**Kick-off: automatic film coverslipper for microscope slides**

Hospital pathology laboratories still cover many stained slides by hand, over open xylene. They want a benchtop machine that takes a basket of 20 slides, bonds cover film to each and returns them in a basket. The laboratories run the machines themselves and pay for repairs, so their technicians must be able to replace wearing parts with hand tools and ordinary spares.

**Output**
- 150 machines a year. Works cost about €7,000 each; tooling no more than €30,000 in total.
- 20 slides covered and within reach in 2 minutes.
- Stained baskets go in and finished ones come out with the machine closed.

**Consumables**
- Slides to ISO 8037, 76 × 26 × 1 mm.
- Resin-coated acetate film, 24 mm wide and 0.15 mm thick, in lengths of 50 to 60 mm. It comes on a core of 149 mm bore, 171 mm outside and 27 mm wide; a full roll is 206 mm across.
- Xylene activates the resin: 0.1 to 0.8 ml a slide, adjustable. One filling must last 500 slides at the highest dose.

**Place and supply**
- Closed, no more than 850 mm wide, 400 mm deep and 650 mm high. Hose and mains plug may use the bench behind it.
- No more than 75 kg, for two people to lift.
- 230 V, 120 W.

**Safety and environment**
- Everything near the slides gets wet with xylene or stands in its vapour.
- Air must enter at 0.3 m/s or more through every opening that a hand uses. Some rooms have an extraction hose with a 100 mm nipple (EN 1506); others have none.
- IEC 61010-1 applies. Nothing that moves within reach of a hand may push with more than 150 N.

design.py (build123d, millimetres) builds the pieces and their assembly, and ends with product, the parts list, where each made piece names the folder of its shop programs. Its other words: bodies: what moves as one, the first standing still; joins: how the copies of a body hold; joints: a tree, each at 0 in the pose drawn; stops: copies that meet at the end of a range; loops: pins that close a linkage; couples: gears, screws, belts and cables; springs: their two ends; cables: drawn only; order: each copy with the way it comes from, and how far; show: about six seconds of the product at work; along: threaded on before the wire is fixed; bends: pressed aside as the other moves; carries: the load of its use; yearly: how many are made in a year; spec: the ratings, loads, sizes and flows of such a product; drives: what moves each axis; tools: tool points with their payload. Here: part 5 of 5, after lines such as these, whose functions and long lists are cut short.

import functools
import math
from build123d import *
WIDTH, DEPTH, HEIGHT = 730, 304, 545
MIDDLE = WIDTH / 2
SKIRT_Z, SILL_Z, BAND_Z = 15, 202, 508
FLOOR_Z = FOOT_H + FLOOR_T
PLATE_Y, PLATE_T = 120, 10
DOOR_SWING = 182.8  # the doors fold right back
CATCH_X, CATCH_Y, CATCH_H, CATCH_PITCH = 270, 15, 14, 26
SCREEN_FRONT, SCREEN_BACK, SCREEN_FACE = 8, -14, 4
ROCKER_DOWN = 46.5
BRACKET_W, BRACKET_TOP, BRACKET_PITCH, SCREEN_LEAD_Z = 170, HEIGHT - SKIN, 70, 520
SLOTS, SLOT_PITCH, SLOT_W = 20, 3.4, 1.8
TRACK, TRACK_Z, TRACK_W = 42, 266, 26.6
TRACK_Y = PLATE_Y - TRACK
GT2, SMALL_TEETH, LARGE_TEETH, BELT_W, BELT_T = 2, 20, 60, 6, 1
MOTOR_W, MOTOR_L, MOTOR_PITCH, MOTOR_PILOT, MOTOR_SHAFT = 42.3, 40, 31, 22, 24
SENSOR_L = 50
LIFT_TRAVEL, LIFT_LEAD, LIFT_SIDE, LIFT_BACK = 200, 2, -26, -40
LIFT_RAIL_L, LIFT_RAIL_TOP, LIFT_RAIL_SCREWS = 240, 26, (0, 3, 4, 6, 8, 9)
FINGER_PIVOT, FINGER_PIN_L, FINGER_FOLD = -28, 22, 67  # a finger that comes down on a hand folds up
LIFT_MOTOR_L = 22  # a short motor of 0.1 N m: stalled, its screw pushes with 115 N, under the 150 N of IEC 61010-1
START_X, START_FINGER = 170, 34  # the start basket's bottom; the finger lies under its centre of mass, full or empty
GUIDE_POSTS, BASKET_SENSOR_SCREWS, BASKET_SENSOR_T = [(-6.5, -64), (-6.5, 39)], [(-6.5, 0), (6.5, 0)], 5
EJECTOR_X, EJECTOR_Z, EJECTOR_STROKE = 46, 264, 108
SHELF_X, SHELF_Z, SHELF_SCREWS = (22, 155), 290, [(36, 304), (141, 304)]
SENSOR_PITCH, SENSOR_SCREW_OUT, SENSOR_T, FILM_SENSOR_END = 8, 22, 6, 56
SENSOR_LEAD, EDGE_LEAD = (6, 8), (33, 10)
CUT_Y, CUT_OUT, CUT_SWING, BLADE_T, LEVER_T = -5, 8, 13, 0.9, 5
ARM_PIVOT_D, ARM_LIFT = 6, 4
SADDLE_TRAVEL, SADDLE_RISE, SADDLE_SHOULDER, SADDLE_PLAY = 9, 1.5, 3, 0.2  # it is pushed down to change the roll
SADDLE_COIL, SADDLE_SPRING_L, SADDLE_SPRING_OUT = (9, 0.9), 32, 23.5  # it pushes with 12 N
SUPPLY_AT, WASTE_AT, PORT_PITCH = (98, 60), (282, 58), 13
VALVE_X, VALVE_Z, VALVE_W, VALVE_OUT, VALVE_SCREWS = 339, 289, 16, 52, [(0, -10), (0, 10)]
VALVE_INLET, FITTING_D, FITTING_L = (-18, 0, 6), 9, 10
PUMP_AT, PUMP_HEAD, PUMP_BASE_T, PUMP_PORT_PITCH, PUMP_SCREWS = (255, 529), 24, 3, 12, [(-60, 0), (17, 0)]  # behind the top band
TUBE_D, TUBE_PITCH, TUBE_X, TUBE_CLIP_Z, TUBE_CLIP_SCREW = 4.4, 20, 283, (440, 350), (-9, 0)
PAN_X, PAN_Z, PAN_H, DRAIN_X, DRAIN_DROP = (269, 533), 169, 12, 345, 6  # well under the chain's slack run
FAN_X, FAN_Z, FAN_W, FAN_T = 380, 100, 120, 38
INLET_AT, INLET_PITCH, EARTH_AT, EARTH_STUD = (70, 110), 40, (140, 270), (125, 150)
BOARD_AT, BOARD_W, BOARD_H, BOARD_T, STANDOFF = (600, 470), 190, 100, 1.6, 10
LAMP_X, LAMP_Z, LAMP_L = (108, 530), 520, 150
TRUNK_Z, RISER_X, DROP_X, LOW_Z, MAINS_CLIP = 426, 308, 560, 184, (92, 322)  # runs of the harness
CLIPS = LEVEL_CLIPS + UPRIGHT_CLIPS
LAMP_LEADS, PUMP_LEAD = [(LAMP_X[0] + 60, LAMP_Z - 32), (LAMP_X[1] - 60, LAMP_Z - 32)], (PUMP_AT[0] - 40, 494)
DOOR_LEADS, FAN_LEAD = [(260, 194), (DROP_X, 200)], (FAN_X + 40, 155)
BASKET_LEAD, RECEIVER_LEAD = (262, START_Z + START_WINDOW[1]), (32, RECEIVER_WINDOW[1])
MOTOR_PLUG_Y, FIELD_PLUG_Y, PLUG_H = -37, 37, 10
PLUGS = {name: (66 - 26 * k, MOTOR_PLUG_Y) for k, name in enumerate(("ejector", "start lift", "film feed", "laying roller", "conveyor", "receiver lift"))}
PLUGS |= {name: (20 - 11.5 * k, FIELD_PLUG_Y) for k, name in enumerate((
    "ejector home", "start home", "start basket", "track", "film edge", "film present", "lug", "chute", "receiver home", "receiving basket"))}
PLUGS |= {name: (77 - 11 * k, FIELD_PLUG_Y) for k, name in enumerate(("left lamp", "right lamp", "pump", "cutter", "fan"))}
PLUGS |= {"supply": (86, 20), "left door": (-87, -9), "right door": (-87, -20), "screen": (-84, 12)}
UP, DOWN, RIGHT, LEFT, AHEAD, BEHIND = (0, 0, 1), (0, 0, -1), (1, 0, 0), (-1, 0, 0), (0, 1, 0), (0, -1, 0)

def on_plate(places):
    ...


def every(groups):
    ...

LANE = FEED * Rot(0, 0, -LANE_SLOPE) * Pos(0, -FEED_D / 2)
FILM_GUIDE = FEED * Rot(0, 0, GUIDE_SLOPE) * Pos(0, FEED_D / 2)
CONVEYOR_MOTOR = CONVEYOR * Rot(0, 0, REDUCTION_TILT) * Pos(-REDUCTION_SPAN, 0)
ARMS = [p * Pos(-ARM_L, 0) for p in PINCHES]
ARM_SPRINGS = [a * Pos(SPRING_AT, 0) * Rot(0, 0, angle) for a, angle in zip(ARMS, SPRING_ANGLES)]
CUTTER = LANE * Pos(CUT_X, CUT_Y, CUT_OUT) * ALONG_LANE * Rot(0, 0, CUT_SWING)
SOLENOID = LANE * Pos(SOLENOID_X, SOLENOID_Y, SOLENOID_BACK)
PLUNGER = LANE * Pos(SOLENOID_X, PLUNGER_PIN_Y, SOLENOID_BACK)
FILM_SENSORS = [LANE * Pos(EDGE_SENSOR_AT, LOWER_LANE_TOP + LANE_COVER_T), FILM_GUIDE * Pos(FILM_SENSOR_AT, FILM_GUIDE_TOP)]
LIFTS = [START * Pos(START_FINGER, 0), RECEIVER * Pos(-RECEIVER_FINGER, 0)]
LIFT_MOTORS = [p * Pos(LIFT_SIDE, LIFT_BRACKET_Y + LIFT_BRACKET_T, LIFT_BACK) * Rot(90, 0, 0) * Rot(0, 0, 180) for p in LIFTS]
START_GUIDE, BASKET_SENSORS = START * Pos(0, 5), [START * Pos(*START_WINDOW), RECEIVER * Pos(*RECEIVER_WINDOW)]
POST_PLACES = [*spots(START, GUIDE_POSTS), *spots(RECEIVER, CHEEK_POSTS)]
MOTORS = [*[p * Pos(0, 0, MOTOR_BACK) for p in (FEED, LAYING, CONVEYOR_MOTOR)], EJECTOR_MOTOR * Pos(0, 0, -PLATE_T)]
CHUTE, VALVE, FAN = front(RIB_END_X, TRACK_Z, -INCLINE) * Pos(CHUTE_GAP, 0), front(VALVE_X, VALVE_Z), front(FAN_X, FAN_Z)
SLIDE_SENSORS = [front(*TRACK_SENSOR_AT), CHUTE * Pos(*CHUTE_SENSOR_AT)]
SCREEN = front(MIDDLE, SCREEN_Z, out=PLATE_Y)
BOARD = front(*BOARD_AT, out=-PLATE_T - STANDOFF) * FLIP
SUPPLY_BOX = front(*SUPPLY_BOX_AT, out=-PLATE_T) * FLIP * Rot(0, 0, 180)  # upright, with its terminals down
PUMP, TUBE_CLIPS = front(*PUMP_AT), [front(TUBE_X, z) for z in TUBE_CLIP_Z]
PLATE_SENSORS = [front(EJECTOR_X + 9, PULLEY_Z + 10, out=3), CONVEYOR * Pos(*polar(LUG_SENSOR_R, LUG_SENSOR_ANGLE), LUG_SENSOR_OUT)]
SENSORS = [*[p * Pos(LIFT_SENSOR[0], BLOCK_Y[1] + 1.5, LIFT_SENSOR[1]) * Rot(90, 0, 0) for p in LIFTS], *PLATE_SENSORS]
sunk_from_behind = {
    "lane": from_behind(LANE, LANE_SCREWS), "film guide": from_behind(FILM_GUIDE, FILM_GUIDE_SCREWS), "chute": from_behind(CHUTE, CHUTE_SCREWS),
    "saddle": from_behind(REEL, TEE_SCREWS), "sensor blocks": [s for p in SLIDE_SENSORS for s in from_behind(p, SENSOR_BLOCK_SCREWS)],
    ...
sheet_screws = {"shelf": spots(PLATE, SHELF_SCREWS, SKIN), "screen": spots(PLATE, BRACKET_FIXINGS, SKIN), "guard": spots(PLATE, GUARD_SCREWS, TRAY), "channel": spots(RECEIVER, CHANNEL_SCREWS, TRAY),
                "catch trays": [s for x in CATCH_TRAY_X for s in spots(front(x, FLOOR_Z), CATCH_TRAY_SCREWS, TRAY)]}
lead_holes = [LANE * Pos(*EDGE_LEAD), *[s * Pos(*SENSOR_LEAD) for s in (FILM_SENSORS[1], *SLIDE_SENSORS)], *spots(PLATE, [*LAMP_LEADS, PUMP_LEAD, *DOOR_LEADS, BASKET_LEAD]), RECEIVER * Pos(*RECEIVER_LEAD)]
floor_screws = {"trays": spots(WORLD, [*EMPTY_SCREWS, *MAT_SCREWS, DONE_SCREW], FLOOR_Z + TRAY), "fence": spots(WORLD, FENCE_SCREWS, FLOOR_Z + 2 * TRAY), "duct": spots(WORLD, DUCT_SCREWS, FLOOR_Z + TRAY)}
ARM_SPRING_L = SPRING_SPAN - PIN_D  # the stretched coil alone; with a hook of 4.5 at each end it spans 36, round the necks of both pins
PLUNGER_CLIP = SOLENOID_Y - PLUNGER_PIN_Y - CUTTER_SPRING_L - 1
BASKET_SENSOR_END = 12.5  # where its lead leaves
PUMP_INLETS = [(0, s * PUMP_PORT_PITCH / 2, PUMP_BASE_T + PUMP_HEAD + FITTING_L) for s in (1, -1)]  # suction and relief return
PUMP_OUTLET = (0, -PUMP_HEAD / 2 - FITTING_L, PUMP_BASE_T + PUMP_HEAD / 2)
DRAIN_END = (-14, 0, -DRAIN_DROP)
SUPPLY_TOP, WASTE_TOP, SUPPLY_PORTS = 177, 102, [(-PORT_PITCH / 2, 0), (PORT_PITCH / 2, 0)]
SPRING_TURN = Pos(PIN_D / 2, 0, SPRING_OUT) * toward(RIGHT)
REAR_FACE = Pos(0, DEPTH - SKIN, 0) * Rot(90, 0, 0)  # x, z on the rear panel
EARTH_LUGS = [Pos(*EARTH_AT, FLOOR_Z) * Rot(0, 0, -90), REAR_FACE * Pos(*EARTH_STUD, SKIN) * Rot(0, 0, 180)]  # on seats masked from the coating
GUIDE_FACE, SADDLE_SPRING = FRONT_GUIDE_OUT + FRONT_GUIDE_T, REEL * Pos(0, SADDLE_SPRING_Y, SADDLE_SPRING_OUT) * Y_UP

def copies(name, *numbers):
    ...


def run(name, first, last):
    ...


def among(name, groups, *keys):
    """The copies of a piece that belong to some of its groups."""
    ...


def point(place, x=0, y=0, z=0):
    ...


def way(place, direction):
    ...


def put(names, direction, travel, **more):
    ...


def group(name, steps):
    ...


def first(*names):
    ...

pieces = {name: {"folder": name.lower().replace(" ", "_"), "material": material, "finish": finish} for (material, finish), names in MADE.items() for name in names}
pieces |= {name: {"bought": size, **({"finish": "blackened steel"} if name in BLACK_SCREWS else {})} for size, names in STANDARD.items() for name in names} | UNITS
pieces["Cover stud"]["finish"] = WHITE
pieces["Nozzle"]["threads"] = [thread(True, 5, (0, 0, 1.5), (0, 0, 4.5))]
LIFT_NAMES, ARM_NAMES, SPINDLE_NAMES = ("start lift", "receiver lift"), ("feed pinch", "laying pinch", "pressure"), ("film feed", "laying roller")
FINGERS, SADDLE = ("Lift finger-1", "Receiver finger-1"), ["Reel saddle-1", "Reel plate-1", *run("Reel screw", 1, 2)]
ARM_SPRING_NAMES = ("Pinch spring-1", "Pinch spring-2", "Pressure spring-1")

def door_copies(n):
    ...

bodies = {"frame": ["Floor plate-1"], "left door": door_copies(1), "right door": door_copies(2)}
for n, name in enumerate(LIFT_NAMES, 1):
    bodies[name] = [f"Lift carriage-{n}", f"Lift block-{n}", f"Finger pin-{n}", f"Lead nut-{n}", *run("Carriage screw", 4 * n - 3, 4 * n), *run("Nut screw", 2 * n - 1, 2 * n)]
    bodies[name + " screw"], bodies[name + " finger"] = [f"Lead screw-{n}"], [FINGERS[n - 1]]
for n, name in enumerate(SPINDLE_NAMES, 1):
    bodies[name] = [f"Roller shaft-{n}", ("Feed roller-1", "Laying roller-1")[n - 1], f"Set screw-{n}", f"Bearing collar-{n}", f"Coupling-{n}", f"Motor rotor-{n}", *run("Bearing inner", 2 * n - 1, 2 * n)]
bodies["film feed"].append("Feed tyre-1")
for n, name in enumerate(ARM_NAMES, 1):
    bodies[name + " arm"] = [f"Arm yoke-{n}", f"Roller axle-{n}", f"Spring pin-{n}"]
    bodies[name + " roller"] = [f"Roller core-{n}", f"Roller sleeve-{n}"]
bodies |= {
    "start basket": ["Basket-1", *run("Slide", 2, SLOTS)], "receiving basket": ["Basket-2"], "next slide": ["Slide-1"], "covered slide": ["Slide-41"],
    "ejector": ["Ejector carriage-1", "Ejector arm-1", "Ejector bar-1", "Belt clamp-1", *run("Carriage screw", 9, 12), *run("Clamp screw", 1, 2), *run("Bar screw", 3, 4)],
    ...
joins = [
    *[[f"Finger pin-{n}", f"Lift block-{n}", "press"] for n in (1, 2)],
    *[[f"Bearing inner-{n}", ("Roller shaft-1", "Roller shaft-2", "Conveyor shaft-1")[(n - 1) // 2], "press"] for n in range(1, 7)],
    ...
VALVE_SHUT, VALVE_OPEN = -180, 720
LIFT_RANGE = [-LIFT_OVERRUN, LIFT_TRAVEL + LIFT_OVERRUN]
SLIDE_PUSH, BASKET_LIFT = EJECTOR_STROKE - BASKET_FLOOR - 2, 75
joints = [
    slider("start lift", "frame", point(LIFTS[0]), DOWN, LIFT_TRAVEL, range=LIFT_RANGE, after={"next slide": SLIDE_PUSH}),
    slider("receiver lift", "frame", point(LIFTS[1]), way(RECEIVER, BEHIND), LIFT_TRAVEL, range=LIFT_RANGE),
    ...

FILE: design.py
stops = [
    *[{"joint": name, "at": at, "between": [f"Lift block-{n}", f"Stop post-{2 * n + k}"]} for n, name in enumerate(LIFT_NAMES, 1) for k, at in enumerate(LIFT_RANGE)],
    *[{"joint": name + " arm", "at": -ARM_LIFT, "between": [f"Spring pin-{n}", "Main plate-1"]} for n, name in enumerate(ARM_NAMES, 1)],
    *[{"joint": name + " arm", "at": 0, "between": [f"Roller sleeve-{n}", other]} for n, (name, other) in enumerate(zip(ARM_NAMES, ("Film web-1", "Laying roller-1", "Slide-41")), 1)],
    *[{"joint": name + " finger", "at": at, "between": [FINGERS[n - 1], f"Lift block-{n}"]} for n, name in enumerate(LIFT_NAMES, 1) for at in (0, FINGER_FOLD)],
    {"joint": "reel saddle", "at": 0, "between": ["Reel ring-1", "Reel roller-1"]}, {"joint": "reel saddle", "at": SADDLE_TRAVEL, "between": ["Reel saddle-1", "Saddle guide-1"]},
    {"joint": "cutter", "at": 0, "between": ["Blade lever-1", "Roller sleeve-4"]},
    *[stop for n, name in enumerate(("left door", "right door"), 1) for stop in (
        {"joint": name, "at": 0, "between": [f"Door striker-{n}", f"Door catch-{n}"]}, {"joint": name, "at": DOOR_SWING, "between": [f"Hinge leaf-{2 * n}", f"Hinge knuckle-{2 * n}"]})],
]

couples = [
    *[{"follows": name + " screw", "drive": name, "ratio": -360 / LIFT_LEAD, "between": [f"Lead screw-{n}", f"Lead nut-{n}"], "unit": True} for n, name in enumerate(LIFT_NAMES, 1)],
    {"follows": "ejector rotor", "drive": "ejector", "ratio": -360 / (SMALL_TEETH * GT2), "between": ["Motor pulley-1", "Belt clamp-1"], "belt": "Ejector belt-1"},
    {"follows": "ejector idler", "drive": "ejector rotor", "between": ["Idler pulley-1", "Motor pulley-1"], "belt": "Ejector belt-1"},
    {"follows": "conveyor rotor", "drive": "conveyor", "between": ["Motor pulley-2", "Conveyor pulley-1"], "belt": "Conveyor belt-1"},
    {"follows": "conveyor idler", "drive": "conveyor", "between": ["Idler sprocket-1", "Drive sprocket-1"], "belt": "Chain-1"},
    {"follows": "feed pinch roller", "drive": "film feed", "between": ["Roller sleeve-1", "Feed tyre-1"], "friction": True},
    {"follows": "laying pinch roller", "drive": "laying roller", "between": ["Roller sleeve-2", "Laying roller-1"], "friction": True},
]

springs = [
    *[{"copy": spring, "from": [name + " arm", point(p * SPRING_TURN)], "to": ["frame", point(p * SPRING_TURN, 0, 0, ARM_SPRING_L)]} for spring, name, p in zip(ARM_SPRING_NAMES, ARM_NAMES, ARM_SPRINGS)],
    {"copy": "Cutter spring-1", "from": ["plunger", point(PLUNGER, 0, PLUNGER_CLIP + 1)], "to": ["frame", point(SOLENOID)]},
    {"copy": "Saddle spring-1", "from": ["frame", point(SADDLE_SPRING)], "to": ["reel saddle", point(SADDLE_SPRING, 0, 0, SADDLE_SPRING_L)]},
]

drives = [
    *[{"joint": name, "by": [f"Lift motor-{n}", f"Lead screw-{n}"], "rated": 60, "peak": 110, "speed": 25} for n, name in enumerate(LIFT_NAMES, 1)],
    {"joint": "ejector", "by": ["Motor-4", "Motor rotor-4"], "rated": 20, "peak": 45, "speed": 150},
    {"joint": "conveyor", "by": ["Motor-3", "Motor rotor-3"], "rated": 0.7, "peak": 1.1, "speed": 120},
    *[{"joint": name, "by": [f"Motor-{n}", f"Motor rotor-{n}"], "rated": 0.25, "peak": 0.4, "speed": 270} for n, name in enumerate(SPINDLE_NAMES, 1)],
    {"joint": "cutter", "by": ["Solenoid-1", "Plunger-1"], "rated": 0.3, "peak": 0.75, "speed": 130},
    {"joint": "fan", "by": ["Fan frame-1", "Fan rotor-1"], "rated": 0.045, "peak": 0.07, "speed": 33000},
]

FRONT, BACK = BEHIND, AHEAD  # the sides from which pieces come


def fitted(names, *screws):
    """Pieces on the plate's front, and their countersunk screws from behind."""
    return [put(names, FRONT, 130), put(among("Plate screw", sunk_from_behind, *screws), BACK, 30)]


def sheets_screwed(direction, *screws, travel=12):
    return put(among("Sheet screw", sheet_screws | floor_screws, *screws), direction, travel)


def spindle(name, n, housing_name, shaft_name, more):
    """Each bearing is pressed onto the shaft by its inner ring, and slides into the housing."""
    near, far = ([f"Bearing outer-{k}", f"Bearing inner-{k}"] for k in (2 * n - 1, 2 * n))
    return [group(name + " shaft", [first(shaft_name), put(near, BACK, 60)]),
            group(name, [first(housing_name), put(f"@{name} shaft", FRONT, 70), put(far, BACK, 50), put(f"Bearing collar-{n}", BACK, 45), *more])]


def lift(n):
    place, name = LIFTS[n - 1], LIFT_NAMES[n - 1]
    up, down, k = way(place, AHEAD), way(place, BEHIND), len(LIFT_RAIL_SCREWS)
    return [
        put([f"Lift rail-{n}", f"Lift carriage-{n}"], BACK, 100),
        put(run("Rail screw", k * n - k + 1, k * n), BACK, 20, aside={f"Lift carriage-{n}": [14 * v for v in down]}),
        group(name + " block", [first(f"Lift block-{n}"), put(FINGERS[n - 1], down, 10), put(f"Finger pin-{n}", way(place, RIGHT), 26)]),
        group(name + " drive", [
            first(f"Lift bracket-{n}"), put([f"Lift motor-{n}", f"Lead screw-{n}", f"Lead nut-{n}"], up, 260), put(run("Motor screw", 4 * n - 3, 4 * n), down, 16), put(f"Home switch-{n}", down, 45), put(f"Switch nut-{n}", down, 15),
            put(f"@{name} block", down, 230), put(run("Nut screw", 2 * n - 1, 2 * n), down, 230)]),
        put(f"@{name} drive", BACK, 130), put(run("Lift bracket screw", 2 * n - 1, 2 * n), FRONT, 25), put(run("Carriage screw", 4 * n - 3, 4 * n), BACK, 45)]


def arm(n):
    place = ARMS[n - 1]
    return [
        group(f"roller {n}", [first(f"Roller core-{n}"), put(f"Roller sleeve-{n}", FRONT, 30)]),
        group(f"arm {n}", [first(f"Arm yoke-{n}"), put(f"Spring pin-{n}", BACK, 16), put(f"@roller {n}", way(place, AHEAD), 15), put(f"Roller axle-{n}", FRONT, 40)]),
        put(ARM_SPRING_NAMES[n - 1], FRONT, 110), put(f"@arm {n}", FRONT, 100), put(f"Arm clip-{n}", way(place, LEFT), 10)]


def hung_door(n):
    hinges, glass = (2 * n - 1, 2 * n), door_copies(n)[0]
    return [
        group(f"door {n}", [first(glass), put(run("Pane bush", 4 * n - 3, 4 * n), FRONT, 10), put(copies("Pane gasket", 4 * n - 3, 4 * n - 1), FRONT, 5), put(copies("Pane gasket", 4 * n - 2, 4 * n), BACK, 5),
                            put(copies("Hinge leaf", *hinges), FRONT, 10), put(copies("Hinge pad", *hinges), BACK, 10), put(run("Leaf screw", 4 * n - 3, 4 * n), BACK, 15),
                            put(copies("Grip spacer", *hinges), FRONT, 10), put(f"Door grip-{n}", FRONT, 10), put(copies("Grip washer", *hinges), BACK, 5), put(copies("Grip screw", *hinges), BACK, 20), put(f"Door striker-{n}", BACK, 5),
                            put(copies("Hinge plug", 4 * n - 3, 4 * n - 1), DOWN, 8)]),
        put(f"@door {n}", FRONT, 40), put(copies("Hinge pin", *hinges), UP, 50), put(copies("Hinge plug", 4 * n - 2, 4 * n), UP, 8)]


LANE_UP, LANE_ON, STOP_SCREW = way(LANE, AHEAD), way(LANE, RIGHT), len(every(sunk_from_behind)) + 1
order = [
    first("Floor plate-1"), put(run("Foot", 1, 4), DOWN, 10), put("Main plate-1", UP, 20), put(run("Floor bolt", 1, 5), DOWN, 22),
    put([*run("Spring pin", 4, 6), "Lane dowel-1", *run("Lead grommet", 1, len(lead_holes))], FRONT, 20),
    put(run("Stop post", 2, 5), BACK, 30), put(run("Plate screw", STOP_SCREW + 1, STOP_SCREW + 4), FRONT, 22),
    *[group(name, [first(f"Sensor block-{n}"), put(f"Slide sensor-{n}", way(p, AHEAD), 5), put(run("Sensor screw", 2 * n + 3, 2 * n + 4), way(p, AHEAD), 14)])
      for n, (name, p) in enumerate(zip(("track sensor", "chute sensor"), SLIDE_SENSORS), 1)],
    group("saddle guide", [first("Saddle guide-1"), put("Saddle spring-1", UP, 25)]),
    group("saddle", [first("Reel saddle-1"), put("@saddle guide", FRONT, 55), put("Reel plate-1", FRONT, 10), put(run("Reel screw", 1, 2), FRONT, 12)]),
    *fitted([*run("Track bracket", 1, 2), "Start guide-1", "Receiver guide-1", *run("Guide post", 1, 5), *run("Tie rod", 1, 2)], "track", "guides", "tie rods"),
    *fitted("Slide chute-1", "chute"), *fitted("@saddle", "saddle"),
    put("Slide shield-1", FRONT, 70), put(run("Shield screw", 1, 2), RIGHT, 10),
    # Lifts and trays
    *lift(1), *lift(2),
    *[step for n in (1, 2) for step in (
        group(f"catch tray {n}", [first(f"Catch tray-{n}"), put(f"Tray end-{2 * n - 1}", LEFT, 5), put(f"Tray end-{2 * n}", RIGHT, 5)]), put(f"@catch tray {n}", FRONT, 130))],
    sheets_screwed(FRONT, "catch trays"),
    put(["Empty tray-1", "Bottle mat-1", "Finished tray-1"], FRONT, 130), put("Receiver channel-1", FRONT, 130), sheets_screwed(FRONT, "channel"),
    put("Basket fence-1", FRONT, 60), sheets_screwed(UP, "trays", "fence"),
    # Conveyor
    *spindle("conveyor spindle", 3, "Conveyor housing-1", "Conveyor shaft-1", []),
    put("@conveyor spindle", BACK, 110), put(run("Housing screw", 1, 4), BACK, 35), put("Conveyor pulley-1", BACK, 20), put("Set screw-3", UP, 20),
    group("conveyor motor", [first("Motor-3", "Motor rotor-3"), put("Motor pulley-2", FRONT, 25), put("Set screw-7", way(CONVEYOR_MOTOR, AHEAD), 8)]),
    put(run("Motor spacer", 1, 4), BACK, 40), put("@conveyor motor", BACK, 40), put(run("Spindle screw", 9, 12), FRONT, 55), {"put": ["Conveyor belt-1"], "in_place": "wound"},
    put(["Home switch-3", "Lug sensor-1"], BACK, 55), put("Switch nut-3", BACK, 45), put("Switch nut-4", FRONT, 45),
    put("Drive sprocket-1", FRONT, 60), put("Set screw-4", UP, 8),
    put("Idler post-1", FRONT, 30), put("Idler washer-1", BACK, 5), put("Idler bolt-2", BACK, 25),
    put(["Idler sprocket sleeve-1", "Idler sprocket-1"], FRONT, 40), put("Axle washer-5", FRONT, 5), put("Axle screw-5", FRONT, 10),
    put("Chain guide-1", FRONT, 60), put(run("Bar screw", 1, 2), UP, 12),
    {"put": ["Track rail-1"], "path": [[0, 0, 12], [0, -120, 0]]}, put("Track rail-2", FRONT, 60), put(run("Track screw", 1, 4), DOWN, 22),
    {"put": ["Chain-1"], "in_place": "wound"}, put("@track sensor", FRONT, 130), *fitted("@chute sensor", "sensor blocks"),
    # Film head
    group("cutter stop", [first("Stop post-1"), put("Roller sleeve-4", BACK, 30)]), put("@cutter stop", BACK, 30), put(f"Plate screw-{STOP_SCREW}", FRONT, 22),
    {"put": ["Arm post-3"], "path": [[0, 0, 8], [0, -130, 0]]}, *fitted([*run("Arm post", 1, 2), *run("Reel post", 1, 2), *run("Spool post", 1, 2)], "axles"),
    put([*run("Reel roller", 1, 2), *run("Guide spool", 1, 2)], FRONT, 60), put(run("Axle washer", 1, 4), FRONT, 5), put(run("Axle screw", 1, 4), FRONT, 10),
    group("film guide", [first("Film guide-1"), put("Film sensor-2", way(FILM_GUIDE, AHEAD), 5), put(run("Sensor screw", 3, 4), way(FILM_GUIDE, AHEAD), 14)]),
    {"put": ["@film guide"], "path": [[6 * v for v in way(FILM_GUIDE, BEHIND)], [0, -130, 0]]}, put(among("Plate screw", sunk_from_behind, "film guide"), BACK, 30),
    group("solenoid", [first("Solenoid-1", "Plunger-1"), put("Cutter spring-1", way(LANE, BEHIND), 40), put("Plunger clip-1", way(LANE, LEFT), 15)]),
    put("@solenoid", BACK, 60), put(run("Motor screw", 9, 10), FRONT, 16),
    group("cutter", [first("Blade lever-1"), put("Blade-1", way(LANE, LEFT), 5), put(run("Blade screw", 1, 2), way(LANE, LEFT), 8), put("Ride screw with thread lock-1", LANE_ON, 8)]),
    group("lower lane", [first("Lower lane-1"), put("Lower lane cover-1", LANE_UP, 5), put("Film sensor-1", LANE_UP, 5), put(run("Sensor screw", 1, 2), LANE_UP, 14)]),
    group("film lane", [
        first("Upper lane-1"), put("Anvil-1", LANE_ON, 5), put(run("Lane screw", 5, 6), LANE_ON, 10), put("Upper lane cover-1", LANE_UP, 5), put(run("Blade screw", 3, 4), LANE_UP, 8),
        put("Blade bush-1", LANE_ON, 10), put("@cutter", LANE_ON, 15), put("Wave washer-1", LANE_ON, 5), put("Axle washer-6", LANE_ON, 5), put("Pivot screw-1", LANE_ON, 18),
        put("Lane plate-1", FRONT, 5), put(run("Lane screw", 1, 2), FRONT, 10), put("@lower lane", LANE_ON, 30), put(run("Lane screw", 3, 4), FRONT, 10)]),
    *fitted("@film lane", "lane"), put("Plunger pin-1", LANE_ON, 12),
    *[step for n, name in enumerate(SPINDLE_NAMES, 1) for step in (
        *spindle(name, n, f"Spindle housing-{n}", f"Roller shaft-{n}", [put(f"Coupling-{n}", BACK, 40), put([f"Motor-{n}", f"Motor rotor-{n}"], BACK, 30)]),
        put("@" + name, BACK, 100), put(run("Spindle screw", 4 * n - 3, 4 * n), FRONT, 55))],
    group("feed roller", [first("Feed roller-1"), put("Feed tyre-1", BACK, 30)]), put("@feed roller", FRONT, 45), put("Laying roller-1", FRONT, 45), put(run("Set screw", 1, 2), UP, 6),
    group("valve", [first("Needle valve-1", "Valve needle-1"), put("Nozzle-1", DOWN, 6)]),
    put("@valve", FRONT, 100), put(run("Valve screw", 1, 2), BACK, 16),
    *arm(1), *arm(2), *arm(3),
    # Ejector
    group("ejector motor", [first("Motor-4", "Motor rotor-4"), put("Motor pulley-1", FRONT, 20), put("Set screw-6", UP, 8)]),
    put("@ejector motor", BACK, 60), put(run("Tension screw", 1, 4), FRONT, 16),
    put(["Ejector rail-1", "Ejector carriage-1"], FRONT, 100), put(run("Rail screw", 13, 16), FRONT, 20, aside={"Ejector carriage-1": [12, 0, 0]}),
    put("Idler spacer-1", FRONT, 10), put(["Idler pulley sleeve-1", "Idler pulley-1"], FRONT, 20), put("Idler bolt-1", FRONT, 25), {"put": ["Ejector belt-1"], "in_place": "wound"},
    put("Ejector arm-1", FRONT, 80), put(run("Carriage screw", 9, 12), FRONT, 45), put("Belt clamp-1", FRONT, 60), put(run("Clamp screw", 1, 2), DOWN, 10),
    put("Ejector bar-1", UP, 10), put(run("Bar screw", 3, 4), UP, 12),
    put(["Front guide-1", "Receiver cheek-1"], FRONT, 60), put(run("Guide screw with thread lock", 1, len(POST_PLACES)), FRONT, 18),
    put(run("Basket sensor", 1, 2), FRONT, 10), put(run("Basket sensor screw", 1, 4), FRONT, 12),
    # Covers inside
    put("Ejector guard-1", FRONT, 100), put("Bottle shelf-1", FRONT, 110), sheets_screwed(FRONT, "shelf", "guard"),
    group("drip pan", [first("Drip pan-1"), put("Drain barb-1", DOWN, 6), put("Splash guard-1", FRONT, 5), put(run("Cover screw", 4, 5), FRONT, 8)]),
    put("@drip pan", FRONT, 130), put(run("Thumb screw", 1, 2), FRONT, 15),
    put("Track cover-1", FRONT, 60), put(run("Cover screw", 1, 3), FRONT, 8), put("Conveyor knob-1", FRONT, 20), put("Set screw-5", UP, 10), put("Flow knob-1", FRONT, 20),
    {"put": ["Set screw-8"], "path": [[-14, 0, 0], [0, -120, 0]]},
    put(run("LED bar", 1, 2), FRONT, 20), put(run("Lamp screw", 1, 4), FRONT, 10),
    put(["Pump-1", *run("Tube clip", 1, 2)], FRONT, 40), put([*run("Pump screw", 1, 2), *run("Tube clip screw", 1, 2)], FRONT, 12),
    # Air and electrics
    put(["Fan frame-1", "Fan rotor-1"], BACK, 180), put(run("Fan screw", 1, 4), BACK, 50), put(run("Stop screw", 1, 2), UP, 10),
    put("Earth lug-1", UP, 10), put("Earth washer-1", UP, 10), put("Floor earth screw-1", UP, 10),
    put("Duct gasket-1", BACK, 50), put("Filter duct-1", BACK, 180), sheets_screwed(UP, "duct"), put("Duct grommet-1", UP, 5), put("Power supply-1", BACK, 20), put(run("Supply screw", 1, 2), FRONT, 16),
    put(run("Cable clip", 1, len(CLIPS)), BACK, 80), put(run("Clip screw", 1, len(CLIPS)), FRONT, 16),
    put(run("Standoff", 1, 8), BACK, 10), put("Controller board-1", BACK, 30), put(run("Board screw", 1, 8), BACK, 8),
    # Cabinet
    *[step for n in (1, 2) for step in (
        group(f"post {n}", [first(f"Corner post-{n}"), put(run("Hinge knuckle", 2 * n - 1, 2 * n), FRONT, 10), put(run("Knuckle screw", 4 * n - 3, 4 * n), BACK, 28)]), put(f"@post {n}", FRONT, 40))],
    put(run("Floor bolt", 6, 7), DOWN, 22), put(run("Tie screw", 1, 2), FRONT, 32),
    group("lower front", [first("Lower front-1"), put(run("Small panel nut", 1, 4), DOWN, 5), put(run("Door catch", 1, 2), UP, 10), put(run("Catch screw", 1, 4), UP, 22)]), put("@lower front", FRONT, 80),
    group("rear panel", [first("Rear panel-1"), put([*run("Panel nut", 1, 7), *run("Small panel nut", 5, 6)], FRONT, 5), put(run("Panel nut", 8, 10), RIGHT, 5), put(run("Panel nut", 11, 13), LEFT, 5),
                         put("Mains inlet-1", BACK, 35), put(run("Inlet screw", 1, 2), BACK, 10), put("Earth screw-1", BACK, 12), put("Earth lug-2", FRONT, 12), put("Earth washer-2", FRONT, 12), put("Earth nut-1", FRONT, 12)]),
    put("@rear panel", BACK, 50), put(run("Rear screw", 8, 9), BACK, 12),
    put("Left side-1", LEFT, 10), put(run("Side screw", 1, 7), LEFT, 12), put("Right side-1", RIGHT, 10), put(run("Side screw", 8, 14), RIGHT, 12),
    group("screen back", [first("Screen back-1"), put(run("Screen nut", 1, 2), FRONT, 5)]),
    group("screen", [first("Screen housing-1"), put(["Touchscreen-1", "Standby switch-1"], FRONT, 20), put("@screen back", BACK, 10), put(run("Screen screw", 1, 4), BACK, 10),
                     put("Screen bracket-1", BACK, 10), put(run("Bracket screw", 1, 2), BACK, 12), put("Screen grommet-1", BACK, 10)]),
    put("@screen", FRONT, 130), sheets_screwed(FRONT, "screen", travel=130), put("Bracket grommet-1", BACK, 20),
    group("top cover", [first("Top cover-1"), put(run("Cover stud", 1, 2), UP, 12)]), put("@top cover", UP, 60), put(run("Rear screw", 5, 7), BACK, 12),
    *[{"put": run(name, 1, 2), "path": [[0, 0, -105], [0, -120, 0]]} for name in ("Stud washer", "Stud nut")],
    put("Carbon filter-1", BACK, 125), group("hatch", [first("Filter hatch-1"), put("Exhaust socket-1", FRONT, 10), put(run("Guide post", 6, 7), FRONT, 10), put(run("Post screw", 1, 2), BACK, 12)]),
    put("@hatch", BACK, 65), put(run("Rear screw", 1, 4), BACK, 12),
    # Film, bottles and baskets
    {"put": ["Reel ring-1", "Film roll-1"], "path": [[0, 0, -SADDLE_TRAVEL], [0, -110, 0]], "aside": dict.fromkeys(SADDLE, [0, 0, -SADDLE_TRAVEL])}, {"put": ["Film web-1"], "in_place": "threaded"},
    group("supply", [first("Supply bottle-1"), put("Supply cap-1", UP, 30)]), put("@supply", FRONT, 120),
    group("waste", [first("Waste bottle-1"), put("Waste cap-1", UP, 30)]), put("@waste", FRONT, 110),
    group("start basket", [first("Basket-1"), put(run("Slide", 1, SLOTS), RIGHT, 60)]), {"put": ["@start basket"], "path": [[0, 0, 130], [0, -120, 0]]},
    {"put": ["Basket-2"], "path": [[0, 0, 62], [-13, 0, 0], [0, -120, 0]]},
    group("finished basket", [first("Basket-3"), put(run("Slide", SLOTS + 1, 2 * SLOTS), UP, 60)]), put("@finished basket", FRONT, 120),
    {"put": ["Slide-41"], "path": [[95, 0, 0], [0, 0, 8], [0, -120, 0]]},
    *hung_door(1), *hung_door(2),
]


def lead(d, finish, *corners):
    """A cable or tube along the corners given, which are rounded to 3.3 diameters."""
    points = [Vector(p) for p in corners]
    ways = [(b - a).normalized() for a, b in zip(points, points[1:])]
    through = [(points[0], ways[0])]
    for p, before, after in zip(points[1:], ways, ways[1:]):
        cut = 3.3 * d * math.tan(math.radians(before.get_angle(after)) / 2)
        through += [(p - before * cut, before), (p + after * cut, after)] if cut > 0.05 else []
    return {"d": d, "finish": finish, "through": [["frame", [round(v, 2) for v in p], [round(v, 4) for v in w]] for p, w in (*through, (points[-1], ways[-1]))]}


def plug(name, y):
    """From a plug on the board straight back to depth y."""
    x, top, z = point(BOARD, *PLUGS[name], BOARD_T + PLUG_H)
    return [(x, top, z), (x, y, z)]


def off_board(name, x, y, z):
    """Over the board's parts and down beside it to depth y."""
    return [*plug(name, y + 38), (x, y + 38, z), (x, y, z)]


def level_run(name, side, y, z=TRUNK_Z):
    return off_board(name, BOARD_AT[0] - BOARD_W / 2 - 5 - (y - DEPTHS[0]), y, z + LANE_OFFSET * side)


def riser(name, y, z):
    return [*level_run(name, -1, y), (RISER_X, y, TRUNK_Z - LANE_OFFSET), (RISER_X, y, z)]


def trunk(name, y):
    return [*level_run(name, 1, y), (RISER_X - 20, y, TRUNK_Z + LANE_OFFSET)]


def drop(name, side, y, z):
    return [*off_board(name, DROP_X + LANE_OFFSET * side, y, BOARD_AT[1] - BOARD_H / 2 - 5 - (y - DEPTHS[0])), (DROP_X + LANE_OFFSET * side, y, z)]


def socket_of(motor_place, clear, length=MOTOR_L):
    return [point(motor_place, 0, MOTOR_W / 2 + 5 + k, 5.5 - length) for k in (clear, 0)]


def tail_of(switch_place, clear):
    return [point(switch_place, 0, 0, -SENSOR_L - k) for k in (clear, 0)]


def through_plate(x, z, behind, before):
    return [(x, behind, z), (x, before, z)]


def mains(finish, x, z, terminal):
    """From a tab of the inlet through a clip to a terminal of the supply."""
    tab, (clip_x, clip_z), entry = point(REAR_FACE, INLET_AT[0] + x, INLET_AT[1] + z, 32), MAINS_CLIP, point(SUPPLY_BOX, terminal, *TERMINAL_ENTRY)
    lane = clip_x + 0.4 * (entry[0] - clip_x)
    return lead(2.8, finish, tab, (tab[0], tab[1] - 30, tab[2]), (lane, entry[1], clip_z - 30), (lane, entry[1], clip_z + 12), (*entry[:2], entry[2] - 20), entry)


def supply_tube(side, depth, inlet):
    (x, y), port, end = SUPPLY_AT, side * PORT_PITCH / 2, point(PUMP, *inlet)
    return lead(TUBE_D, DARK_TUBE, (x + port, y, SHELF_Z + depth), (x + port, y, SHELF_Z + SUPPLY_TOP + 18), (x + side * TUBE_PITCH / 2, y, end[2]), (end[0], y, end[2]), end)


def sensor_tail(sensor, behind):
    """From behind the plate through its grommet into a film or slide sensor."""
    x, _, z = point(sensor, *SENSOR_LEAD)
    return [*through_plate(x, z, behind, PLATE_Y - 4), point(sensor, SENSOR_LEAD[0] - 1, SENSOR_T - 2, 17)]


def basket_tail(sensor, hole, behind):
    x, y, z = point(sensor, BASKET_SENSOR_END, 0, GUIDE_FACE + BASKET_SENSOR_T / 2)
    return [*through_plate(hole[0], hole[1], behind, y), (x, y, z)]


# Rails: mains 230 V, 0.6 A from the inlet (switch and two fuses T3.15 A) to the supply, with earth to the supply and to studs of their own on floor plate and rear panel;
#   the screw seats of the other panels are masked from the coating, which bonds them to these two;
#   +24 V from the supply to plug "supply", fused at 5 A; +24 V for motion, 4 A, through a relay and a soft start; +5 V, 1 A from the board's converter.
# The reed switches of both doors lie in series with the relay's coil (24 V, 10 mA). The controller reads each switch and the motion rail, and so finds a contact that has stuck.
# On the motion rail: six DRV8825 drivers (1.2 A a phase), each with its own enable line and plug, and the cutter's MOSFET (1.5 A, fuse 2 A, flyback diode).
# Always on +24 V: MOSFETs for pump (0.4 A), fan (1.5 A at full speed, which it has while a door is open; two thirds of that speed otherwise) and both LED bars (0.2 A), behind a fuse of 3 A; behind one of 0.5 A, the doors' loop and ten sensors, each on its own input:
#   three home switches, the lug sensor, two film sensors, two basket sensors, and slide sensors over the track and over the chute.
#   Xylene and film are given only for a slide that the track's sensor has seen pass; a lift steps only while the slide sensor beside it is clear.
#   The edge sensor beyond the blade must see the film come at each feed and go after each cut, or the run stops.
# On +5 V: the controller, and the touchscreen (0.4 A, serial line), which reads the standby switch.
GREY, CORD, CLEAR_TUBE, DARK_TUBE, EARTH = "#55585c plastic", "black rubber", "#d8d4c8 plastic", "#2a2426 plastic", "#9ab82a plastic"
DEPTHS, LANE_OFFSET, MOTOR_DEPTH, TERMINAL_ENTRY = (141.5, 146.5, 151.5, 156), 2.4, socket_of(MOTORS[0], 0)[0][1], (78, 12)

dc_out, outlet, valve_inlet = point(SUPPLY_BOX, -26, *TERMINAL_ENTRY), point(PUMP, *PUMP_OUTLET), point(VALVE, *VALVE_INLET)
earth_tab, waste_port, drain = (REAR_FACE * Pos(*INLET_AT), 0), (WASTE_AT[0] + PORT_PITCH / 2, WASTE_AT[1]), point(Pos(DRAIN_X, TRACK_Y, PAN_Z), *DRAIN_END)
catch_y, catch_z = CATCH_Y + 7, SILL_Z + CATCH_H / 2
cables = [
    mains("#6b4226 plastic", 7, 12, 27), mains("#2458a8 plastic", -7, 12, 17), mains(EARTH, 0, -8, 7),
    lead(2.8, EARTH, point(*earth_tab, -18, 32), point(*earth_tab, -18, 72), point(EARTH_LUGS[0], 43, 0, 45), point(EARTH_LUGS[0], 43, 0, 2.4), point(EARTH_LUGS[0], 18, 0, 2.4)),
    lead(2.8, EARTH, point(*earth_tab, 20, 32), point(*earth_tab, 20, 48), point(EARTH_LUGS[1], 40, 0, 40), point(EARTH_LUGS[1], 32, 0, 2.4), point(EARTH_LUGS[1], 18, 0, 2.4)),
    lead(5, CORD, *riser("supply", DEPTHS[1], 315), (260, 215, 290), (dc_out[0], 215, 290), (*dc_out[:2], 330), dc_out),
    # Motors
    lead(4, GREY, *trunk("ejector", DEPTHS[0]), (240, 172, 410), *socket_of(MOTORS[3], 100)),
    lead(4, GREY, *trunk("start lift", DEPTHS[2]), (230, 210, 420), *socket_of(LIFT_MOTORS[0], 24, LIFT_MOTOR_L)),
    *[lead(4, GREY, *plug(name, MOTOR_DEPTH), *socket_of(place, 24)) for name, place in zip(("film feed", "laying roller", "conveyor"), MOTORS)],
    lead(4, GREY, *plug("receiver lift", 210), *socket_of(LIFT_MOTORS[1], 24, LIFT_MOTOR_L)),
    # Solenoid, pump, fan and lamps
    lead(3, CORD, *level_run("cutter", -1, 143, 393), (418, 143, 393 - LANE_OFFSET), point(SOLENOID, -6, 56), point(SOLENOID, -6, 50)),
    lead(3, CORD, *level_run("pump", 1, DEPTHS[2], 441), (330, DEPTHS[2], 443.4), *through_plate(*PUMP_LEAD, DEPTHS[2], outlet[1]), (PUMP_LEAD[0], outlet[1], PUMP_AT[1] - 10.5)),
    lead(3, CORD, *drop("fan", 1, DEPTHS[3], LOW_Z), (*FAN_LEAD, LOW_Z), (*FAN_LEAD, FAN_Z + FAN_W / 2)),
    lead(3, CORD, *level_run("left lamp", 1, DEPTHS[0], 441), (300, DEPTHS[0], 443.4), *through_plate(*LAMP_LEADS[0], DEPTHS[0], PLATE_Y - 14), (LAMP_LEADS[0][0], PLATE_Y - 7, LAMP_Z - 6)),
    lead(3, CORD, *plug("right lamp", 170), *through_plate(*LAMP_LEADS[1], 170, PLATE_Y - 14), (LAMP_LEADS[1][0], PLATE_Y - 7, LAMP_Z - 6)),
    # Sensors and interlocks
    lead(3, CORD, *trunk("ejector home", DEPTHS[3]), (240, 190, 410), (220, 185, 372), (PLATE_SENSORS[0].position.X, 185, 372), *tail_of(SENSORS[2], 18)),
    lead(3, CORD, *trunk("start home", DEPTHS[1]), *tail_of(SENSORS[0], 66)),
    lead(3, CORD, *drop("lug", 1, DEPTHS[2], SENSORS[3].position.Z), *tail_of(SENSORS[3], DEPTHS[2] - tail_of(SENSORS[3], 0)[0][1])),
    lead(3, CORD, *off_board("receiver home", 715 - LANE_OFFSET, DEPTHS[2], 400), (715 - LANE_OFFSET, DEPTHS[2], 320), *tail_of(SENSORS[1], 16)),
    lead(3, CORD, *riser("start basket", DEPTHS[2], BASKET_LEAD[1]), *basket_tail(BASKET_SENSORS[0], BASKET_LEAD, DEPTHS[2])),
    lead(3, CORD, *off_board("receiving basket", 715 + LANE_OFFSET, DEPTHS[1], 400), (715 + LANE_OFFSET, DEPTHS[1], 210), *basket_tail(BASKET_SENSORS[1], on_plate(lead_holes)[-1], DEPTHS[1])),
    lead(2.5, CORD, *riser("track", DEPTHS[3], 300), *sensor_tail(SLIDE_SENSORS[0], DEPTHS[3])),
    lead(2.5, CORD, *drop("chute", 1, DEPTHS[1], 260), *sensor_tail(SLIDE_SENSORS[1], DEPTHS[1])),
    lead(2.5, CORD, *level_run("film edge", 1, DEPTHS[3], 393), (415, DEPTHS[3], 395.4), (392, 164, 366), *through_plate(*on_plate(lead_holes)[0], 164, PLATE_Y - 8),
         point(FILM_SENSORS[0], -8, 11, 8), point(FILM_SENSORS[0], -3, SENSOR_T - 2, 17)),
    lead(2.5, CORD, *level_run("film present", 1, DEPTHS[1], 393), (420, DEPTHS[1], 395.4), *sensor_tail(FILM_SENSORS[1], DEPTHS[1])),
    lead(3, CORD, *riser("left door", DEPTHS[0], 250), *through_plate(*DOOR_LEADS[0], DEPTHS[0], 45), (CATCH_X, 34, catch_z), (CATCH_X, catch_y, catch_z)),
    lead(3, CORD, *drop("right door", 0, DEPTHS[0], DOOR_LEADS[1][1]), (DROP_X, 40, DOOR_LEADS[1][1]), (WIDTH - CATCH_X, 40, catch_z), (WIDTH - CATCH_X, catch_y, catch_z)),
    # Touchscreen and standby switch
    lead(5, CORD, *plug("screen", 200), *through_plate(MIDDLE, SCREEN_LEAD_Z, 200, 9.9 - SCREEN_FRONT)),
    *[lead(1.2, CORD, *[point(SCREEN, x, y - ROCKER_DOWN, z) for y, z in ((2.4, -6), (7, -6), (14, 2), (19.5, 2))]) for x in (-3.5, 3.5)],
    # Xylene, in PTFE tube: bottle to pump, relief return, pump to valve, drip pan to waste bottle
    supply_tube(-1, 8, PUMP_INLETS[0]), supply_tube(1, SUPPLY_TOP, PUMP_INLETS[1]),
    lead(TUBE_D, DARK_TUBE, outlet, (*outlet[:2], outlet[2] - 10), (TUBE_X, valve_inlet[1], TUBE_CLIP_Z[0] + 20), (TUBE_X, *valve_inlet[1:]), valve_inlet),
    lead(TUBE_D, CLEAR_TUBE, drain, (drain[0] - 10, *drain[1:]), (*waste_port, drain[2] - 3), (*waste_port, FLOOR_Z + WASTE_TOP - 15)),
]

product = {
    "name": "Automatic film coverslipper for microscope slides",
    "yearly": 150,
    "pieces": pieces, "bodies": bodies, "joins": joins, "joints": joints, "stops": stops, "couples": couples, "springs": springs, "drives": drives, "cables": cables, "order": order,
    "loops": [{"between": ["cutter", "plunger"], "type": "slot", "at": point(PLUNGER), "axis": LANE_ON, "along": way(CUTTER * Rot(0, 0, -CUT_SWING / 2), RIGHT)}],
    "tools": [*[{"on": finger, "at": point(p, 0, 0, TRACK), "payload_kg": 0.2} for finger, p in zip(FINGERS, LIFTS)],
              {"on": "Ejector bar-1", "at": [START_X - 2, TRACK_Y, TRACK_Z], "payload_kg": 0.005}],
    "bends": [["Film web-1", "Film roll-1"]],
    "carries": [{"on": ["Bottle shelf-1"], "newtons": 9}],
    "spec": {"size": [730, 310, 545], "grams": 65000, "volts": 230, "watts": 120,
             "flows": [{"of": "xylene", "bar": 0.5, "in": point(VALVE * Pos(*VALVE_INLET), 1), "out": point(VALVE, 0, -VALVE_W / 2 - 9.5, TRACK), "open": {"flow knob": VALVE_OPEN}, "shut": {"flow knob": VALVE_SHUT}, "bore": 0.5}]},
    "show": [
        {"move": {"film feed": 200, "reel": -33, "receiver lift": 30.4, "fan": 720}, "seconds": 1},
        {"move": {"cutter": -CUT_SWING}, "seconds": 0.3}, {"move": {"cutter": 0}, "seconds": 0.3},
        {"move": {"conveyor": -360, "laying roller": 360, "covered slide": 140}, "seconds": 1.5},
        {"move": {"ejector": EJECTOR_STROKE, "next slide": SLIDE_PUSH}, "seconds": 0.8}, {"move": {"ejector": 0}, "seconds": 0.6},
        {"move": {"start lift": 170, "receiver lift": 101}, "seconds": 1.5},
        {"move": {"left door": 90, "right door": 90}, "seconds": 1},
    ],
}
